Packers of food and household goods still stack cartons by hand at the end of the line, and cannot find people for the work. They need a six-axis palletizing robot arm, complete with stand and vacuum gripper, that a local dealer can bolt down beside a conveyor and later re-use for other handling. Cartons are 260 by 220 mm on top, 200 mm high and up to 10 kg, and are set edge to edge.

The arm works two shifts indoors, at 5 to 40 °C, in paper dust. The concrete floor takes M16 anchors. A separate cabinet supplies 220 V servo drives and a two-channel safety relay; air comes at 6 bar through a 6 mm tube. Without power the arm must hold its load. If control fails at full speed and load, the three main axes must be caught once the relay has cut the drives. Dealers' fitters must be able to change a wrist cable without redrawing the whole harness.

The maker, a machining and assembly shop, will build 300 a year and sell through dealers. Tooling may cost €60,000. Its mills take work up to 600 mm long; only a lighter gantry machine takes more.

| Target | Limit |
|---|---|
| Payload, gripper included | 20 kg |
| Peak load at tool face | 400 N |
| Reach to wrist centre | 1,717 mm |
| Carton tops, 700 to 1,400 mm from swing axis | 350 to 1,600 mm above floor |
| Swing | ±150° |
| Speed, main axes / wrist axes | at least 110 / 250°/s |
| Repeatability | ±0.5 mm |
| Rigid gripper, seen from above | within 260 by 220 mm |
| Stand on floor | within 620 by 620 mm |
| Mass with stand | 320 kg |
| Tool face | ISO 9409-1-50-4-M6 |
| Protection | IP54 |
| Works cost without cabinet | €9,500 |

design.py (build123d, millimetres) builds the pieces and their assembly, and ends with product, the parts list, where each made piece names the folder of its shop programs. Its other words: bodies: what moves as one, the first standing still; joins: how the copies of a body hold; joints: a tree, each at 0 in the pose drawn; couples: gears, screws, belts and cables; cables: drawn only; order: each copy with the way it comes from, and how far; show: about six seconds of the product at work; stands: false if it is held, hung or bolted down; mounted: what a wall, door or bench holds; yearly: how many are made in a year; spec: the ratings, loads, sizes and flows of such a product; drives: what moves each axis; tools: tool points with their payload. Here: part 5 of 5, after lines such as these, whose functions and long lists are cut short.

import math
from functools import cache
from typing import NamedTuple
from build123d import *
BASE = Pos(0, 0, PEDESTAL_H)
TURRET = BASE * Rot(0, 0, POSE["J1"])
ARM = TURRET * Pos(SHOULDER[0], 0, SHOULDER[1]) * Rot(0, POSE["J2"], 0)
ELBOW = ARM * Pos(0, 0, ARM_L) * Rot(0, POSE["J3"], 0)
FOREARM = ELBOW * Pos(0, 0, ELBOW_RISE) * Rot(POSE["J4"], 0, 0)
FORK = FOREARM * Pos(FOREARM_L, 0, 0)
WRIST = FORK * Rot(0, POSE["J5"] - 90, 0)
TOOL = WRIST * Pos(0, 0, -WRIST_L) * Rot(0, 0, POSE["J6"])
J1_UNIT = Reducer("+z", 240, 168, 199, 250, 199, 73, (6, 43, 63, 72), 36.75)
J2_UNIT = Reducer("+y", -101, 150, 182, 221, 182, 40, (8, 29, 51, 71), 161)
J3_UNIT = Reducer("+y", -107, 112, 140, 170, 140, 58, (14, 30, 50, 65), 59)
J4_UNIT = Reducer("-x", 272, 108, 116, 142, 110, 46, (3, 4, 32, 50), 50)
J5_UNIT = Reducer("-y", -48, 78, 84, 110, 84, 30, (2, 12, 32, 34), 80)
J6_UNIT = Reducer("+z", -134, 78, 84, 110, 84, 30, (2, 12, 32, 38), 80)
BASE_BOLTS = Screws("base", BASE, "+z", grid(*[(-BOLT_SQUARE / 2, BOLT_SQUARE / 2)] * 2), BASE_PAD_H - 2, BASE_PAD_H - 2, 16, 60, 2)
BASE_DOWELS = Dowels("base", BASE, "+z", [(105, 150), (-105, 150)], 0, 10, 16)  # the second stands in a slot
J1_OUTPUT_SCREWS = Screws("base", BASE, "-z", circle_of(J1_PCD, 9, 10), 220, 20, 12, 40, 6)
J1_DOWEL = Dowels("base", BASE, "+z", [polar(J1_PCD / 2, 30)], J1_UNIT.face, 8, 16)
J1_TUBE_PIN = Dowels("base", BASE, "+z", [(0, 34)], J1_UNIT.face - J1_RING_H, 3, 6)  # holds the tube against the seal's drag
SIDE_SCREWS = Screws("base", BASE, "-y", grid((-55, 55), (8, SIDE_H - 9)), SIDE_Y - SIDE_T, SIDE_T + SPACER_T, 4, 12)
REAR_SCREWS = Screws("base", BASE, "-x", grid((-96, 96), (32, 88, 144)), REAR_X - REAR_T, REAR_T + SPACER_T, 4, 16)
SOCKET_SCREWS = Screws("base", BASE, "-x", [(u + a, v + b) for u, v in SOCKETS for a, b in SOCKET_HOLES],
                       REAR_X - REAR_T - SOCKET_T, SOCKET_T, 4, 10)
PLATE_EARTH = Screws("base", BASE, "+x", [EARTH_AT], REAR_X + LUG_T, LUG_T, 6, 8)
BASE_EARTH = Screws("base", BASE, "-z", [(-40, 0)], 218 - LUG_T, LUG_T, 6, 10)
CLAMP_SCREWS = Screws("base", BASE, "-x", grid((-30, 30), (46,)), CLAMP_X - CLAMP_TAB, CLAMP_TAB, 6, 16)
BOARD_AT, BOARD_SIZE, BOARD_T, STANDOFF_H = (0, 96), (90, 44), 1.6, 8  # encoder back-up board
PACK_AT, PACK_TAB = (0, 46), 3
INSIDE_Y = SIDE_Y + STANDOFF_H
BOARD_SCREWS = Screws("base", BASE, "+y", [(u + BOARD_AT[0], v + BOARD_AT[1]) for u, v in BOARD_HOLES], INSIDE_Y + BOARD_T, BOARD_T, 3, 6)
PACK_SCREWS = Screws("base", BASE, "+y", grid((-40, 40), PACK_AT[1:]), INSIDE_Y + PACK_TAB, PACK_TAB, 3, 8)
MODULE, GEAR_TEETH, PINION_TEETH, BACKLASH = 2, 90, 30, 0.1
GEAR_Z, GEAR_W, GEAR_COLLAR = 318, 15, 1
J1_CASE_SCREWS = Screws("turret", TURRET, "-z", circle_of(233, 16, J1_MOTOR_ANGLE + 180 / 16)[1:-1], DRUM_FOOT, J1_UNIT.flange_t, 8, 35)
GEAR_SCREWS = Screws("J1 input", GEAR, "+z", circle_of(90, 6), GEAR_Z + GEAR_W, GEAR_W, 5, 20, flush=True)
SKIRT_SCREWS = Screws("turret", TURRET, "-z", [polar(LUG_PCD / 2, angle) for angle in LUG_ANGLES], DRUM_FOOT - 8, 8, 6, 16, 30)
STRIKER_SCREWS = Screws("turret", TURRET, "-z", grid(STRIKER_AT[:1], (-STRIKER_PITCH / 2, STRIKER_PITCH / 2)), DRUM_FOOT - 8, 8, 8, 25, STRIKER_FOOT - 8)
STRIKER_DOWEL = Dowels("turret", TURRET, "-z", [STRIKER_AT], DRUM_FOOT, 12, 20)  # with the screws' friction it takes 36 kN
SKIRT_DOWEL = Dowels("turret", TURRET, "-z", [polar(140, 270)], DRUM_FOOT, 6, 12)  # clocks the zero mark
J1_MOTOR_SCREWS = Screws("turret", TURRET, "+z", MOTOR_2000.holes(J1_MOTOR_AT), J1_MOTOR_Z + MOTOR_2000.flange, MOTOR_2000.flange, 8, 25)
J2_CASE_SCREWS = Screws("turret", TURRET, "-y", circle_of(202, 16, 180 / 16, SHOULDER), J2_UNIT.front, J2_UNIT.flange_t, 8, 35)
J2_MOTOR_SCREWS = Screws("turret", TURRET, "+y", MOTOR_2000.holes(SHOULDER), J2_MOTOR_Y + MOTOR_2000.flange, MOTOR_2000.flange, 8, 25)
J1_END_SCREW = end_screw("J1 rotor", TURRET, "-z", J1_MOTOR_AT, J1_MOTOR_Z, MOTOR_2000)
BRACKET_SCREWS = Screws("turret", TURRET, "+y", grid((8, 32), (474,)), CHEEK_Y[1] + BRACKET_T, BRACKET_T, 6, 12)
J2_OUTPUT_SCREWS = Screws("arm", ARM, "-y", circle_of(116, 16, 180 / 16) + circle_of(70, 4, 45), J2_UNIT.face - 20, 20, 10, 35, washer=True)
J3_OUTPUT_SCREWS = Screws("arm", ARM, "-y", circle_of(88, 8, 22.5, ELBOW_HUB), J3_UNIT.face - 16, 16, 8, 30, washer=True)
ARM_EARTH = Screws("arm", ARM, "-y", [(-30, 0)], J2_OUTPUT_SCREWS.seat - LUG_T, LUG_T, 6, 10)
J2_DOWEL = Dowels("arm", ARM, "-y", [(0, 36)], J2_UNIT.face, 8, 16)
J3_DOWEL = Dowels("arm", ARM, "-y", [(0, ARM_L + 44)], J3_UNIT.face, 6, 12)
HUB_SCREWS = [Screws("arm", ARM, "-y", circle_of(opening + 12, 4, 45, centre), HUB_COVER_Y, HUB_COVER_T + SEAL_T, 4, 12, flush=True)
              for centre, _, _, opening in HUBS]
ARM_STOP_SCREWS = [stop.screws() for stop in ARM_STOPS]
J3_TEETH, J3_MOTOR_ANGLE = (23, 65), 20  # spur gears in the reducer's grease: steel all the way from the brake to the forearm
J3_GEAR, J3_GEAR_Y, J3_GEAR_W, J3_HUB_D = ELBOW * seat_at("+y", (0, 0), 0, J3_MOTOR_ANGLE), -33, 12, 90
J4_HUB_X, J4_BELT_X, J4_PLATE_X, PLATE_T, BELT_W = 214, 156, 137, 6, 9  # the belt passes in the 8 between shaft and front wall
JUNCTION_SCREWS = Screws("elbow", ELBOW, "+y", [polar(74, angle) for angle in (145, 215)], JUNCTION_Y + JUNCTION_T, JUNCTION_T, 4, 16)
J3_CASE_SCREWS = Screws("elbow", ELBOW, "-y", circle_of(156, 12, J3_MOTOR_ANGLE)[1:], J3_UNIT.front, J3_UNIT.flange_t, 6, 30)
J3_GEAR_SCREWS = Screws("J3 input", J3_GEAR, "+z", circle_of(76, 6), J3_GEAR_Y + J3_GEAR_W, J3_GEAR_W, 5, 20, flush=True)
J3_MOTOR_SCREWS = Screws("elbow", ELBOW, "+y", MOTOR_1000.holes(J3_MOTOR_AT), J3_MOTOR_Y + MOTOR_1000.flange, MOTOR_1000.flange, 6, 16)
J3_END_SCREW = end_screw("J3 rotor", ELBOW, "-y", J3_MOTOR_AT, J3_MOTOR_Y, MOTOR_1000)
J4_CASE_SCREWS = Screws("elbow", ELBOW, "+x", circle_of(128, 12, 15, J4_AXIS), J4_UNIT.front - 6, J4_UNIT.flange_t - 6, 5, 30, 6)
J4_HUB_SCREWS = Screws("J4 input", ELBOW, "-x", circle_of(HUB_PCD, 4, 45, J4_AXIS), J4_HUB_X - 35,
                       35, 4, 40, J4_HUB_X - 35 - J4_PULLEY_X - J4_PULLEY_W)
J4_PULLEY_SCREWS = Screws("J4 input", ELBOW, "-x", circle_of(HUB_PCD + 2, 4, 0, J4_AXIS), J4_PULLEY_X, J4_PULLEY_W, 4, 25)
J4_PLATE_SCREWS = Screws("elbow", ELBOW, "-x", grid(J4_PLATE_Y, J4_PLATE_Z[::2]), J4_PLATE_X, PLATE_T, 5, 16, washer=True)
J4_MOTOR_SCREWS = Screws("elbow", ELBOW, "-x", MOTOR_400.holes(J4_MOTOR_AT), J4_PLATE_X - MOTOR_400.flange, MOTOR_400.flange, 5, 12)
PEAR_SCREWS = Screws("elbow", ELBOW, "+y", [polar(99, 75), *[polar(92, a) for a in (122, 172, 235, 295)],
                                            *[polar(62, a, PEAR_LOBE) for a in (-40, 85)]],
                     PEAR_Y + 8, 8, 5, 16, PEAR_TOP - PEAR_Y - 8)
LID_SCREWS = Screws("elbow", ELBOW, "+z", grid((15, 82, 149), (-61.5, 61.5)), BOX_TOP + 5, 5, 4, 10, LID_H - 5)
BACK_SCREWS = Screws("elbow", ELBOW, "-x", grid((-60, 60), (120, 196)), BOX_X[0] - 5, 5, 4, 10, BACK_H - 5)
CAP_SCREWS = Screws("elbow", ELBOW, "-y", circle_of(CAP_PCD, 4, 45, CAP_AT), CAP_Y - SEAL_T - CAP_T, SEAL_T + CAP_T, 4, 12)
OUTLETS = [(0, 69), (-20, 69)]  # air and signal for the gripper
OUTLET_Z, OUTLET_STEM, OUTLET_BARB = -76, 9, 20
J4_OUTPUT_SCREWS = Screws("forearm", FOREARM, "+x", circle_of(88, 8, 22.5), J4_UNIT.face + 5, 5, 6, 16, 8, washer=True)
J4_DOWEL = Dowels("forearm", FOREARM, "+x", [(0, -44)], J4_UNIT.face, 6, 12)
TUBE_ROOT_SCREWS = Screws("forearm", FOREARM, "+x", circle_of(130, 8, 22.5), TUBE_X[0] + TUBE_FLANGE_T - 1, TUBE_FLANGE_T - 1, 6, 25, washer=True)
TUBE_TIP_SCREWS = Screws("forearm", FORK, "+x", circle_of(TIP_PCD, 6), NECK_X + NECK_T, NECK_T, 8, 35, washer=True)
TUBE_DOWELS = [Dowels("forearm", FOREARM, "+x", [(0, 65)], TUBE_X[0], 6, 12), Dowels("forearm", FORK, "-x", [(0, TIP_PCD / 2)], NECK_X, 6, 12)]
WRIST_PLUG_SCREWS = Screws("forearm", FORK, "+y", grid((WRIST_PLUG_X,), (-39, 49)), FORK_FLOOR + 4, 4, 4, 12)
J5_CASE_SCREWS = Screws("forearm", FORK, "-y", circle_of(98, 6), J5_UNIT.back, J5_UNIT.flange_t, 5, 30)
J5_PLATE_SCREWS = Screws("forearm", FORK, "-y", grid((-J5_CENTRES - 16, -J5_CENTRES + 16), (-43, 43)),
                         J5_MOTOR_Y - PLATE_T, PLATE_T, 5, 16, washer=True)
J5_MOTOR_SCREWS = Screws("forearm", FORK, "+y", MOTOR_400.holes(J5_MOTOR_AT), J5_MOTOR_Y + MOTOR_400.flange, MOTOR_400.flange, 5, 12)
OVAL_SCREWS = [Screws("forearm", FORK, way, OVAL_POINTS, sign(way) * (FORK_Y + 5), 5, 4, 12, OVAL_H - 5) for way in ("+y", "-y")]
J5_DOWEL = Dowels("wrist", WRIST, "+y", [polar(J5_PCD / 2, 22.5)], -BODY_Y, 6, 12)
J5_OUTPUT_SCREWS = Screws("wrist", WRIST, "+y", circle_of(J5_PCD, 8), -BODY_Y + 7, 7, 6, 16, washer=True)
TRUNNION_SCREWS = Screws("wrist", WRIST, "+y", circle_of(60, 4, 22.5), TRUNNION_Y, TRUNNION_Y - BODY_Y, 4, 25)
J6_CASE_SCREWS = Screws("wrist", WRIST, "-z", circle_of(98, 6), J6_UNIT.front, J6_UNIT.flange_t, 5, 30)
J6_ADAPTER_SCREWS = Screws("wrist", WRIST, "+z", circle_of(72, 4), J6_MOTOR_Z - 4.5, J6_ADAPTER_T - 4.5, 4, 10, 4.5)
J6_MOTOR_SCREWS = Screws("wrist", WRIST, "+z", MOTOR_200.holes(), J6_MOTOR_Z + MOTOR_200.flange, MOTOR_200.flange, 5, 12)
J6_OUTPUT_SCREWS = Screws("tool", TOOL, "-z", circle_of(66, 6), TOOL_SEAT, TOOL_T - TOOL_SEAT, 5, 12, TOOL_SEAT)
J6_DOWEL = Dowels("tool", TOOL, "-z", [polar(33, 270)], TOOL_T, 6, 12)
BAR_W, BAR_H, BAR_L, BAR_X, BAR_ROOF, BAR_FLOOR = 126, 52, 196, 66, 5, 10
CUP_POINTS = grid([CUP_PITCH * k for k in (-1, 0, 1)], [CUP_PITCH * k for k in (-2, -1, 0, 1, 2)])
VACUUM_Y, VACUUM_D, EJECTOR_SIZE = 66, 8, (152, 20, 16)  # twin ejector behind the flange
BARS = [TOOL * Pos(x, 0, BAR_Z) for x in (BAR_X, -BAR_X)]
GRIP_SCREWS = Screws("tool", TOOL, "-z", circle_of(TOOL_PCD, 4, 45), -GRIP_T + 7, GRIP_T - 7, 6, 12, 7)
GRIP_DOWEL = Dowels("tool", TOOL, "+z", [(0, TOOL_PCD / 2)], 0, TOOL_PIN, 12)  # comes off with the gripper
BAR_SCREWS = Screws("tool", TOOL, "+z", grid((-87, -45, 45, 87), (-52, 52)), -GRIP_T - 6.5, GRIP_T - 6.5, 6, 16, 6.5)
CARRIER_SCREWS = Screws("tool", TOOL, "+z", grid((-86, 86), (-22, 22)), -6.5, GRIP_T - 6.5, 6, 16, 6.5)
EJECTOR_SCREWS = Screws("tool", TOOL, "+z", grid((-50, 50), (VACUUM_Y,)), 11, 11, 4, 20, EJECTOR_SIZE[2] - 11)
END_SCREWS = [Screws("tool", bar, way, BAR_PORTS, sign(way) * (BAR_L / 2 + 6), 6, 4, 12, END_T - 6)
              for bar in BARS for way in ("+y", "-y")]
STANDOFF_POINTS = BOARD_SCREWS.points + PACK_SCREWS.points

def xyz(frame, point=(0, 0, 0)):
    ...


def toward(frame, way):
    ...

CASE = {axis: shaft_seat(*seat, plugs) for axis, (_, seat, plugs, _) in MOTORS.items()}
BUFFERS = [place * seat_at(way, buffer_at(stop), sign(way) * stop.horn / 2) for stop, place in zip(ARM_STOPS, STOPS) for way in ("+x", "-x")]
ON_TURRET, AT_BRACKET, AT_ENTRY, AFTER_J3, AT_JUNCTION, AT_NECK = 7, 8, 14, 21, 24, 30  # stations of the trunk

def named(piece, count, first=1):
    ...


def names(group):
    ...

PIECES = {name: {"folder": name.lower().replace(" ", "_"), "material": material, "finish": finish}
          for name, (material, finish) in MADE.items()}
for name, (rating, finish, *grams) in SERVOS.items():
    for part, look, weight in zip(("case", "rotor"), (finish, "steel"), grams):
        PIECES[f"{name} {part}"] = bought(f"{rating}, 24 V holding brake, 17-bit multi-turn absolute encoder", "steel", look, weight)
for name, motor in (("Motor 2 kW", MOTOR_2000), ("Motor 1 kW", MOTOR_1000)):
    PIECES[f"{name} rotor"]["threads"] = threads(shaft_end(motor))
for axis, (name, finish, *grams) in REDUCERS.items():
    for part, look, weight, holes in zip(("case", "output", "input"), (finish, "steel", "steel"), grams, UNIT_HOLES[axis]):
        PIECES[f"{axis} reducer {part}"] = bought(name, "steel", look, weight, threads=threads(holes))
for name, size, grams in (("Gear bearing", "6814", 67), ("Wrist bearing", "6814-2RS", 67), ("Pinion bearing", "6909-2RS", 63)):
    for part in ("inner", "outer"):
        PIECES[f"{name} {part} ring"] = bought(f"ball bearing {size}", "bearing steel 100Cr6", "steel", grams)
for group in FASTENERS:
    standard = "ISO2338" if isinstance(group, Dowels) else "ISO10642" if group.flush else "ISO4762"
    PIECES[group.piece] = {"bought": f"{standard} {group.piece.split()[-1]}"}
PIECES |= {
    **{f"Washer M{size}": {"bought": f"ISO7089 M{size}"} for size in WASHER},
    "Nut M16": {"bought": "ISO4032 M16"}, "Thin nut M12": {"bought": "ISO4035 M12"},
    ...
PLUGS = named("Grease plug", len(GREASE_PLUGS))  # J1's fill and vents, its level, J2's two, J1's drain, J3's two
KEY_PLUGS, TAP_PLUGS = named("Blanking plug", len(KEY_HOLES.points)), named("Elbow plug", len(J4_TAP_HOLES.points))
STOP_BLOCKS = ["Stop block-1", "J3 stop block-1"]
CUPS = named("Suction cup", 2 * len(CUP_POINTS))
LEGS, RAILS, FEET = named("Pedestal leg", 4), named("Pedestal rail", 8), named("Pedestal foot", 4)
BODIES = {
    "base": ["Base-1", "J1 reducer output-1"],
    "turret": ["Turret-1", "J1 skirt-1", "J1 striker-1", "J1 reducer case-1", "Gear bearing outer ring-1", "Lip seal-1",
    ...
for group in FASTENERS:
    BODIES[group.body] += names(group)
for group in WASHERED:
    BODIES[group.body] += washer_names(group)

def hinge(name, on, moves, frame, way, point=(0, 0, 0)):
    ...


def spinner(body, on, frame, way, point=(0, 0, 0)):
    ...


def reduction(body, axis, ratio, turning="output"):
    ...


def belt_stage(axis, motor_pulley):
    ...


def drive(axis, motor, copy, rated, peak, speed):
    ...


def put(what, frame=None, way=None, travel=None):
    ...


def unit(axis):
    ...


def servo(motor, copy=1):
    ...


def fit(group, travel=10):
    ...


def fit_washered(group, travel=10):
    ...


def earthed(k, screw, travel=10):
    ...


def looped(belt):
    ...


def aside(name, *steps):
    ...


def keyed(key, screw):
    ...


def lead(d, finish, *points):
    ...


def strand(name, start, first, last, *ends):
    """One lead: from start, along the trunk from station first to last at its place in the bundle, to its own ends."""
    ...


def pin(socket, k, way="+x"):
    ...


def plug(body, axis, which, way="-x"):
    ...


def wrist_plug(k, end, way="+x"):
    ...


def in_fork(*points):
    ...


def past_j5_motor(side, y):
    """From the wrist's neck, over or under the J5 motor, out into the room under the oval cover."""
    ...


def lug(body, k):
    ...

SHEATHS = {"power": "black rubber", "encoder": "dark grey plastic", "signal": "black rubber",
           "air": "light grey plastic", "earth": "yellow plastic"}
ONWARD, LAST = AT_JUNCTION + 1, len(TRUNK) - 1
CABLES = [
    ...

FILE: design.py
    lead(6, SHEATHS["power"], plug("forearm", "J5", 0, "+x"), *in_fork(((-152, 24, 6), "+y"), ((-152, 48, 2), "+y")), wrist_plug(1, -1)),
    lead(5, SHEATHS["encoder"], plug("forearm", "J5", 1, "+x"), *in_fork(((-156, 62, -12), (0.7, 1, -0.5))), wrist_plug(0, -1)),
    strand("J6 power", [], ONWARD, LAST, *past_j5_motor(1, 3), ("forearm", FORK, (-165, 73, 36), (1, 0, -0.2)), wrist_plug(3, -1)),
    strand("J6 encoder", [], ONWARD, LAST, *past_j5_motor(1, -4), ("forearm", FORK, (-168, 72, 24), (1, 0.1, -0.5)), wrist_plug(2, -1)),
    lead(6, SHEATHS["power"], wrist_plug(3, 1), ("forearm", FORK, (-10, 80, 45), "+x"), ("forearm", FORK, (44, 84, 8), "-z"),
         ("forearm", FORK, (26, 86, -8), "-x"), ("wrist", WRIST, (6, 66, -5), "-y"), ("wrist", WRIST, (6, 52, -5), "-y"),
         ("wrist", WRIST, (6, 33.5, -23), "-z"), ("wrist", WRIST, (6, 33.5, -31), "-z")),
    lead(5, SHEATHS["encoder"], wrist_plug(2, 1), ("forearm", FORK, (-14, 82, 36), "+x"), ("forearm", FORK, (26, 87, 20), "-z"),
         ("forearm", FORK, (10, 86, 5), "-x"), ("wrist", WRIST, (-6, 66, 8), "-y"), plug("wrist", "J6", 1)),
    strand("air", [], ONWARD, LAST, *past_j5_motor(-1, -4), ("forearm", FORK, (-150, 87, -20), (1, 0, 0.1)),
           ("forearm", FORK, (-26, 84, -20), (1, -0.2, -0.1)), ("forearm", FORK, (*OUTLETS[0], OUTLET_Z + OUTLET_STEM + OUTLET_BARB), "-z")),
    strand("signal", [], ONWARD, LAST, *past_j5_motor(-1, 3), ("forearm", FORK, (-150, 86, -30), (1, 0, 0.1)),
           ("forearm", FORK, (-50, 84, -30), (1, -0.2, 0)), ("forearm", FORK, (*OUTLETS[1], -56), "-z"),
           ("forearm", FORK, (*OUTLETS[1], OUTLET_Z + OUTLET_STEM), "-z")),
    lead(4, SHEATHS["signal"], ("forearm", FORK, (*OUTLETS[1], OUTLET_Z - 12), "-z"), ("tool", TOOL, (-20, 190, 70), "+x"),
         ("tool", TOOL, (12, VACUUM_Y + 18, 8), "-y")),
    lead(6, SHEATHS["air"], ("forearm", FORK, (*OUTLETS[0], OUTLET_Z - 12), "-z"), ("tool", TOOL, (-10, 205, 60), "-x"),
         ("tool", TOOL, (-12, VACUUM_Y + 18, 8), "-y")),
    *[lead(1.6, f"{colour} plastic", ("base", BASE, (31, INSIDE_Y + 12, PACK_AT[1] + side), "+x"),
           ("base", BASE, (46 - side, INSIDE_Y + 26, 70), "+z"), ("base", BASE, (28, INSIDE_Y + 8, BOARD_AT[1] - side), "-y"))
      for colour, side in (("red", 1.25), ("black", -1.25))],
    lead(4, "red plastic", ("base", BASE, (-24, INSIDE_Y + 8, BOARD_AT[1]), "+y"),
         ("base", BASE, (-112, -52, 112), (-1, 0.6, 0)), pin(1, 7, "-x")),
    lead(4, SHEATHS["earth"], pin(0, 8), ("base", BASE, (-90, -20, 130), (1, 0.2, 0.5)), lug("base", 0)),
    lead(4, SHEATHS["earth"], pin(1, 9), ("base", BASE, (-198, 36, 92), (0, 1, -1)), lug("base", 1)),
    strand("earth", [pin(0, 6)], 0, AT_ENTRY + 1, ("arm", ARM, (0, -160, 205), "-z"), ("arm", ARM, (0, -160, 140), "-z"),
           ("arm", ARM, (0, -141, 100), "-z"),
           ("arm", ARM, (-12, -146, 30), (-0.6, 0, -1)), lug("arm", 2)),
]

ORDER = [
    put(FEET), put(LEGS, BASE, "+z", 50), *[put(RAILS[k:k + 3:2], BASE, "+z", 520) for k in (4, 5)],
    # The top frame is welded first, and faced and drilled while it is 75 high; the legs are welded to its rails' ends afterwards
    aside("top frame", put("Pedestal top-1"), *[put(RAILS[k:k + 3:2], BASE, "-z", 20) for k in (0, 1)]), put("@top frame", BASE, "+z", 80),
    fit(BASE_DOWELS),
    # While the gear's bearing is pressed on, the reducer's input stands on a sleeve of 72 by 63 that reaches through the output's bore of 73
    aside("J1 gearing", put(unit("J1")), put("Centre gear-1", TURRET, "+z", 50), fit(GEAR_SCREWS),
          put(["Gear bearing inner ring-1", "Gear bearing outer ring-1"], TURRET, "+z", 30), put("J1 reducer O-ring-1", TURRET, "+z", 60)),
    aside("turret", put("Turret-1"), put("Lip seal-1", TURRET, "-z", 90), put("@J1 gearing", TURRET, "-z", 90), fit(J1_CASE_SCREWS),
          fit(SKIRT_DOWEL), put("J1 skirt-1", TURRET, "-z", 70), fit(SKIRT_SCREWS),
          fit(STRIKER_DOWEL), put("J1 striker-1", TURRET, "-z", 20), fit(STRIKER_SCREWS, 20)),
    aside("pillar", put("Base-1"), *earthed(1, BASE_EARTH, 230), fit(J1_TUBE_PIN), put("J1 cable tube-1", BASE, "+z", 30),
          put("Tube O-ring-1", BASE, "+z", 130), put("Drain O-ring-1", BASE, "+z", 10), put(PLUGS[6], BASE, "-y", 20),
          put("Harness clamp-1", BASE, "-x", 160), fit(CLAMP_SCREWS, 140), fit(J1_DOWEL), put("Stop pin-1", BASE, "+z", 60),
          put("Stop sleeve-1", BASE, "+z", 70), put("J1 cable liner-1", BASE, "+z", 160),
          put("@turret", BASE, "+z", 170), fit(J1_OUTPUT_SCREWS, 230)),
    put("@pillar", BASE, "+z", 40), fit(BASE_BOLTS), put(named("Washer M16", 4), BASE, "-z", 40), put(named("Nut M16", 4), BASE, "-z", 40),
    put(PLUGS[:3], TURRET, "+z", 20), {"put": ["Turret gland-1"], "path": [[0, 0, 16], [150 * c for c in toward(TURRET, "-y")]]},
    aside("J2 gearing", put(unit("J2")), fit(J2_DOWEL), put("J2 reducer O-ring-1", TURRET, "+y", 50)),
    put("@J2 gearing", TURRET, "-y", 120), fit(J2_CASE_SCREWS), put(PLUGS[3:6], TURRET, "+y", 20),
    put("Harness bracket-1", TURRET, "+y", 20), fit(BRACKET_SCREWS), put("Bracket grommet-1", TURRET, "+z", 20),
    put("Motor O-ring-2", TURRET, "+y", 20), put(servo("Motor 2 kW", 2), TURRET, "+y", 90), fit(J2_MOTOR_SCREWS),
    aside("J1 pinion", put("J1 pinion-1"), put(["Pinion bearing inner ring-1", "Pinion bearing outer ring-1"], TURRET, "+z", 60)),
    aside("J1 motor", put(servo("Motor 2 kW")), put("@J1 pinion", TURRET, "-z", 70), put("End washer M8-1", TURRET, "-z", 40), fit(J1_END_SCREW, 30)),
    put("Motor O-ring-1", TURRET, "+z", 20), put("@J1 motor", TURRET, "+z", 110), fit(J1_MOTOR_SCREWS),
    aside("arm", put("Upper arm-1"), put(STOP_BLOCKS, ARM, "+y", 30), *[fit(screws, 60) for screws in ARM_STOP_SCREWS],
          *[put(f"Stop buffer-{k}", place, "+z", 10) for k, place in enumerate(BUFFERS, 1)],
          put("Arm grommet-1", ARM, "+y", 25)),
    put("@arm", ARM, "-y", 60), *fit_washered(J2_OUTPUT_SCREWS, 50), *earthed(3, ARM_EARTH, 50),
    aside("J3 gearing", put(unit("J3")), fit(J3_DOWEL), put("J3 gear-1", ELBOW, "+y", 40), fit(J3_GEAR_SCREWS),
          put("J3 reducer O-ring-1", ELBOW, "+y", 70), put("J3 cable guide-1", ELBOW, "-y", 130)),
    aside("J4 gearing", put(unit("J4")), fit(J4_DOWEL), put("J4 pulley hub-1", ELBOW, "-x", 30), fit(J4_HUB_SCREWS, 30),
          put("J4 driven pulley-1", ELBOW, "-x", 20), fit(J4_PULLEY_SCREWS), put("Cable guide-1", ELBOW, "+x", 130)),
    aside("J3 motor", put(servo("Motor 1 kW")), put("J3 pinion-1", ELBOW, "-y", 50), put("End washer M6-1", ELBOW, "-y", 10), fit(J3_END_SCREW)),
    aside("J4 motor", put(servo("Motor 400 W")), put("J4 motor plate-1", ELBOW, "+x", 50), fit(J4_MOTOR_SCREWS),
          put("Motor pulley-1", ELBOW, "+x", 40), keyed("Motor pulley-1", 1)[1]),
    aside("elbow", put("Elbow housing-1"), put(TAP_PLUGS, ELBOW, "+x", 15), put("J3 lip seal-1", ELBOW, "-y", 100),
          put("@J3 gearing", ELBOW, "-y", 130), fit(J3_CASE_SCREWS),
          put("J3 motor O-ring-1", ELBOW, "+y", 110), put("@J3 motor", ELBOW, "+y", 160), fit(J3_MOTOR_SCREWS, 150), put(PLUGS[7:], ELBOW, "+y", 120),
          put("@J4 gearing", ELBOW, "+x", 110), fit(J4_CASE_SCREWS), put("Forearm connector-1", ELBOW, "+y", 60), fit(JUNCTION_SCREWS, 20),
          {"put": ["@J4 motor"], "path": [[8 * c for c in toward(ELBOW, "-x")], [110 * c for c in toward(ELBOW, "+z")]]},
          looped("J4 belt-1"), *fit_washered(J4_PLATE_SCREWS, 180),
          put("Cap gasket-1", ELBOW, "-y", 10), put("Outlet cap-1", ELBOW, "-y", 20), fit(CAP_SCREWS)),
    put("@elbow", ARM, "+y", 60), *fit_washered(J3_OUTPUT_SCREWS, 50),
    put("J4 adapter-1", FOREARM, "+x", 20), *fit_washered(J4_OUTPUT_SCREWS), fit(TUBE_DOWELS[0]),
    put("Forearm tube-1", FOREARM, "+x", 20), *fit_washered(TUBE_ROOT_SCREWS),
    aside("fork", put("Wrist housing-1"), fit(TUBE_DOWELS[1]), put("Forearm cable bush-1", FORK, "-x", 30),
          put(["Air outlet-1", "Signal socket-1"], FORK, "-z", 25), put("Wrist connector-1", FORK, "+y", 30), fit(WRIST_PLUG_SCREWS)),
    put("@fork", FOREARM, "+x", 20), *fit_washered(TUBE_TIP_SCREWS, 200),  # each washer rides in on its screw
    put(KEY_PLUGS, FORK, "+x", 20),
    aside("J5 motor", put(servo("Wrist motor 400 W")), put("J5 motor plate-1", FORK, "-y", 50),
          fit(J5_MOTOR_SCREWS), *keyed("Motor pulley-2", 2)),
    aside("J5 gearing", put(unit("J5")), fit(J5_DOWEL), *keyed("J5 driven pulley", 3)),
    aside("support", put("Trunnion-1"), put(["Wrist bearing inner ring-1", "Wrist bearing outer ring-1"], FORK, "-y", 30)),
    aside("J6 drive", put(unit("J6")), fit(J6_DOWEL), put("J6 motor adapter-1", WRIST, "+z", 20), fit(J6_ADAPTER_SCREWS),
          put(servo("Motor 200 W"), WRIST, "+z", 50), fit(J6_MOTOR_SCREWS)),
    put("Wrist body-1", WRIST, "-z", 170), put("@J5 gearing", FORK, "-y", 60), fit(J5_CASE_SCREWS), *fit_washered(J5_OUTPUT_SCREWS, 130),
    put("@J6 drive", WRIST, "-z", 150), fit(J6_CASE_SCREWS),  # its two leads are drawn out at the side, and the trunnion goes on over them
    put("@support", FORK, "+y", 50), fit(TRUNNION_SCREWS),
    put("@J5 motor", FORK, "-y", 170), looped("J5 belt-1"), *fit_washered(J5_PLATE_SCREWS),  # its leads go ahead, out at the far side
    put("Tool flange-1", TOOL, "-z", 20), fit(J6_OUTPUT_SCREWS),
    aside("sockets", put("Connector plate-1"), put(["Power socket-1", "Panel socket-1"], BASE, "-x", 40),
          fit(SOCKET_SCREWS), put("Air inlet-1", BASE, "-x", 25),
          put("Thin nut M12-1", BASE, "+x", 20), *earthed(2, PLATE_EARTH)),
    put("Rear gasket-1", BASE, "-x", 10), put(named("Gasket spacer", 6, 5), BASE, "-x", 10),
    put("@sockets", BASE, "-x", 40), fit(REAR_SCREWS),
    aside("battery", put("Side cover-1"), put(named("Standoff", len(STANDOFF_POINTS)), BASE, "+y", 20), put(["Battery board-1", "Battery pack-1"], BASE, "+y", 20),
          fit(BOARD_SCREWS), fit(PACK_SCREWS)),
    put("Side gasket-1", BASE, "-y", 10), put(named("Gasket spacer", 4), BASE, "-y", 10), put("@battery", BASE, "-y", 50), fit(SIDE_SCREWS),
    put(["Shoulder hub gasket-1", "Elbow hub gasket-1"], ARM, "-y", 50),
    put(["Shoulder hub cover-1", "Elbow hub cover-1"], ARM, "-y", 50), *[fit(screws) for screws in HUB_SCREWS],
    put("J3 cover gasket-1", ELBOW, "+y", 70), put("Lid gasket-1", ELBOW, "+z", 20), put("Back gasket-1", ELBOW, "-x", 20),
    put("Oval gasket-1", FORK, "+y", 40), put("Oval gasket-2", FORK, "-y", 40),
    put("J3 motor cover-1", ELBOW, "+y", 70), fit(PEAR_SCREWS, 50), put("Elbow lid-1", ELBOW, "+z", 20), fit(LID_SCREWS, 20),
    put("Elbow back cover-1", ELBOW, "-x", 20), fit(BACK_SCREWS, 20),
    put("Oval cover-1", FORK, "+y", 40), put("Oval cover-2", FORK, "-y", 40), *[fit(screws, 25) for screws in OVAL_SCREWS],
    put("Centring ring-1", TOOL, "-z", 20),
    aside("tool plate", put("Gripper plate-1"), fit(GRIP_DOWEL), put(named("Vacuum O-ring", 2), TOOL, "+z", 10),
          put("Ejector-1", TOOL, "+z", 20), fit(EJECTOR_SCREWS)),
    put("@tool plate", TOOL, "-z", 20), fit(GRIP_SCREWS),
    *[aside(f"bar {k + 1}", put(f"Vacuum bar-{k + 1}"),
            *[step for end, way in enumerate(("+y", "-y"), 2 * k + 1)
              for step in (put(f"End gasket-{end}", TOOL, way, 10), put(f"End cap-{end}", TOOL, way, 10), fit(END_SCREWS[end - 1]))],
            put(CUPS[k * len(CUP_POINTS):][:len(CUP_POINTS)], TOOL, "-z", 20), put(f"Vacuum O-ring-{k + 5}", TOOL, "+z", 10)) for k in (0, 1)],
    aside("carrier", put("Carrier plate-1"), put("@bar 1", TOOL, "-z", 20), put("@bar 2", TOOL, "-z", 20), fit(BAR_SCREWS),
          put(named("Vacuum O-ring", 2, 3), TOOL, "+z", 10)),
    put("@carrier", TOOL, "-z", 20), fit(CARRIER_SCREWS, 300),
    put("Carton-1", TOOL, "-z", 20),
]

product = {
    "name": "Six-axis palletizing robot arm",
    "yearly": 300,
    "pieces": PIECES,
    "bodies": BODIES,
    "joins": [
        *[[leg, foot, "weld"] for leg, foot in zip(LEGS, FEET)],  # MIG fillets
        *[[rail, LEGS[(k + side) % 4], "weld"] for k, rail in enumerate(RAILS) for side in (0, 1)],
        # The top rails are welded to the plate along their whole length, inside (fillet 5) and outside (flare seam): they carry its bolts' pull.
        # No weld touches the plate once it is faced: the legs only butt under it
        *[[rail, "Pedestal top-1", "weld"] for rail in RAILS[:4]],
        *[[standoff, "Side cover-1", "weld"] for standoff in named("Standoff", len(STANDOFF_POINTS))],
        *[[dowel, piece, "press"] for group, piece in ((BASE_DOWELS, "Pedestal top-1"), (J1_DOWEL, "Base-1"),
                                                       (J1_TUBE_PIN, "Base-1"), (J2_DOWEL, "J2 reducer output-1"),
          (J3_DOWEL, "J3 reducer output-1"), (TUBE_DOWELS[0], "J4 adapter-1"), (TUBE_DOWELS[1], "Wrist housing-1"), (GRIP_DOWEL, "Gripper plate-1"),
          (J5_DOWEL, "J5 reducer output-1"), (J4_DOWEL, "J4 reducer output-1"), (J6_DOWEL, "J6 reducer output-1"),
          (SKIRT_DOWEL, "Turret-1"), (STRIKER_DOWEL, "Turret-1"))
          for dowel in names(group)],
        ["Lip seal-1", "Turret-1", "press"], ["Gear bearing inner ring-1", "J1 reducer input-1", "press"],
        ["Wrist bearing inner ring-1", "Trunnion-1", "press"], ["Pinion bearing inner ring-1", "J1 pinion-1", "press"],
        ["J3 lip seal-1", "Elbow housing-1", "press"], ["Stop sleeve-1", "Stop pin-1", "press"],
        ["Stop pin-1", "Base-1", "glue"],  # retaining compound
        ["J1 cable liner-1", "J1 cable tube-1", "press"],
        *[[plug, "Elbow housing-1", "press"] for plug in TAP_PLUGS], ["Turret gland-1", "Turret-1", "press"],
        *[[plug, "Wrist housing-1", "press"] for plug in ("Forearm cable bush-1", *KEY_PLUGS)],
        ["Bracket grommet-1", "Harness bracket-1", "snap"], ["Arm grommet-1", "Upper arm-1", "snap"],
    ],
    "joints": [
        hinge("J1", "base", "turret", TURRET, "+z", (0, 0, J1_UNIT.front)), hinge("J2", "turret", "arm", ARM, "+y", (0, J2_UNIT.front, 0)),
        hinge("J3", "arm", "elbow", ELBOW, "+y", (0, J3_UNIT.front, 0)),
        hinge("J4", "elbow", "forearm", FOREARM, "+x", (J4_UNIT.front, 0, 0)),
        hinge("J5", "forearm", "wrist", FORK, "+y"), hinge("J6", "wrist", "tool", WRIST, "+z", (0, 0, J6_UNIT.front)),
        spinner("J1 input", "turret", TURRET, "+z", (0, 0, GEAR_Z)), spinner("J1 rotor", "turret", CASE["J1"], "+z"),
        spinner("J2 rotor", "turret", CASE["J2"], "+z"),
        spinner("J3 input", "elbow", ELBOW, "+y", (0, J3_GEAR_Y, 0)), spinner("J3 rotor", "elbow", CASE["J3"], "+z"),
        spinner("J4 input", "elbow", FOREARM, "+x", (J4_HUB_X, 0, 0)), spinner("J4 rotor", "elbow", CASE["J4"], "-z"),
        spinner("J5 input", "forearm", FORK, "+y", (0, J5_UNIT.end, 0)), spinner("J5 rotor", "forearm", CASE["J5"], "+z"),
        spinner("J6 rotor", "wrist", CASE["J6"], "+z"),
    ],

    "couples": [
        reduction("J1 input", "J1", -J1_UNIT.ratio, "case"),
        {"follows": "J1 rotor", "drive": "J1 input", "ratio": -GEAR_TEETH / PINION_TEETH, "between": ["J1 pinion-1", "Centre gear-1"]},
        reduction("J2 rotor", "J2", J2_UNIT.ratio),
        reduction("J3 input", "J3", J3_UNIT.ratio, "case"),
        {"follows": "J3 rotor", "drive": "J3 input", "ratio": -J3_TEETH[1] / J3_TEETH[0], "between": ["J3 pinion-1", "J3 gear-1"]},
        reduction("J4 input", "J4", -J4_UNIT.ratio), belt_stage("J4", "Motor pulley-1"),
        reduction("J5 input", "J5", -J5_UNIT.ratio), belt_stage("J5", "Motor pulley-2"),
        reduction("J6 rotor", "J6", -J6_UNIT.ratio),
    ],
    "drives": [  # motor torque x ratio x efficiency (cycloidal 0.8, strain wave 0.7), or the reducer's rating where that is less
        drive("J1", "Motor 2 kW", 1, 840, 2450, 150), drive("J2", "Motor 2 kW", 2, 1225, 3060, 130),
        drive("J3", "Motor 1 kW", 1, 420, 840, 160),
        drive("J4", "Motor 400 W", 1, 88, 260, 280), drive("J5", "Wrist motor 400 W", 1, 82, 178, 280),
        drive("J6", "Motor 200 W", 1, 35, 105, 400),
    ],
    "tools": [{"on": "Tool flange-1", "at": xyz(TOOL), "payload_kg": 20}],
    "cables": CABLES,
    "order": ORDER,
    "show": [
        {"move": {"J2": 2, "J3": -22, "J5": 20}, "seconds": 0.7},
        {"move": {"J1": -170, "J6": 90}, "seconds": 1.4},
        {"move": {"J2": 30, "J3": -8, "J5": -22}, "seconds": 0.8},
        {"move": {"J2": 8, "J3": -30, "J4": 35, "J5": 10}, "seconds": 0.8},
        {"move": {"J1": 5, "J4": 0, "J5": 22, "J6": -90}, "seconds": 1.4},
        {"move": {"J1": 0, "J2": 0, "J3": 0, "J5": 0, "J6": 0}, "seconds": 0.9},
    ],
    "stands": False,
    "mounted": FEET,  # by four M16 floor anchors
    "spec": {
        "grams": 273000,
        "loads": [{"on": "Tool flange-1", "newtons": 400, "way": [0, 0, -1], "at": xyz(TOOL)}],  # the payload at 2 g
        # Each bar stands 0.6 bar under the air's pressure, and the ejector draws its air out through its own exhaust;
        "flows": [{"of": "air", "bar": 0.6, "bore": 2.5,
                   "in": xyz(bar, (0, 0, -BAR_H / 2 - 5)), "out": xyz(TOOL, (-12, VACUUM_Y + 16, 8))} for bar in BARS],
    },
}
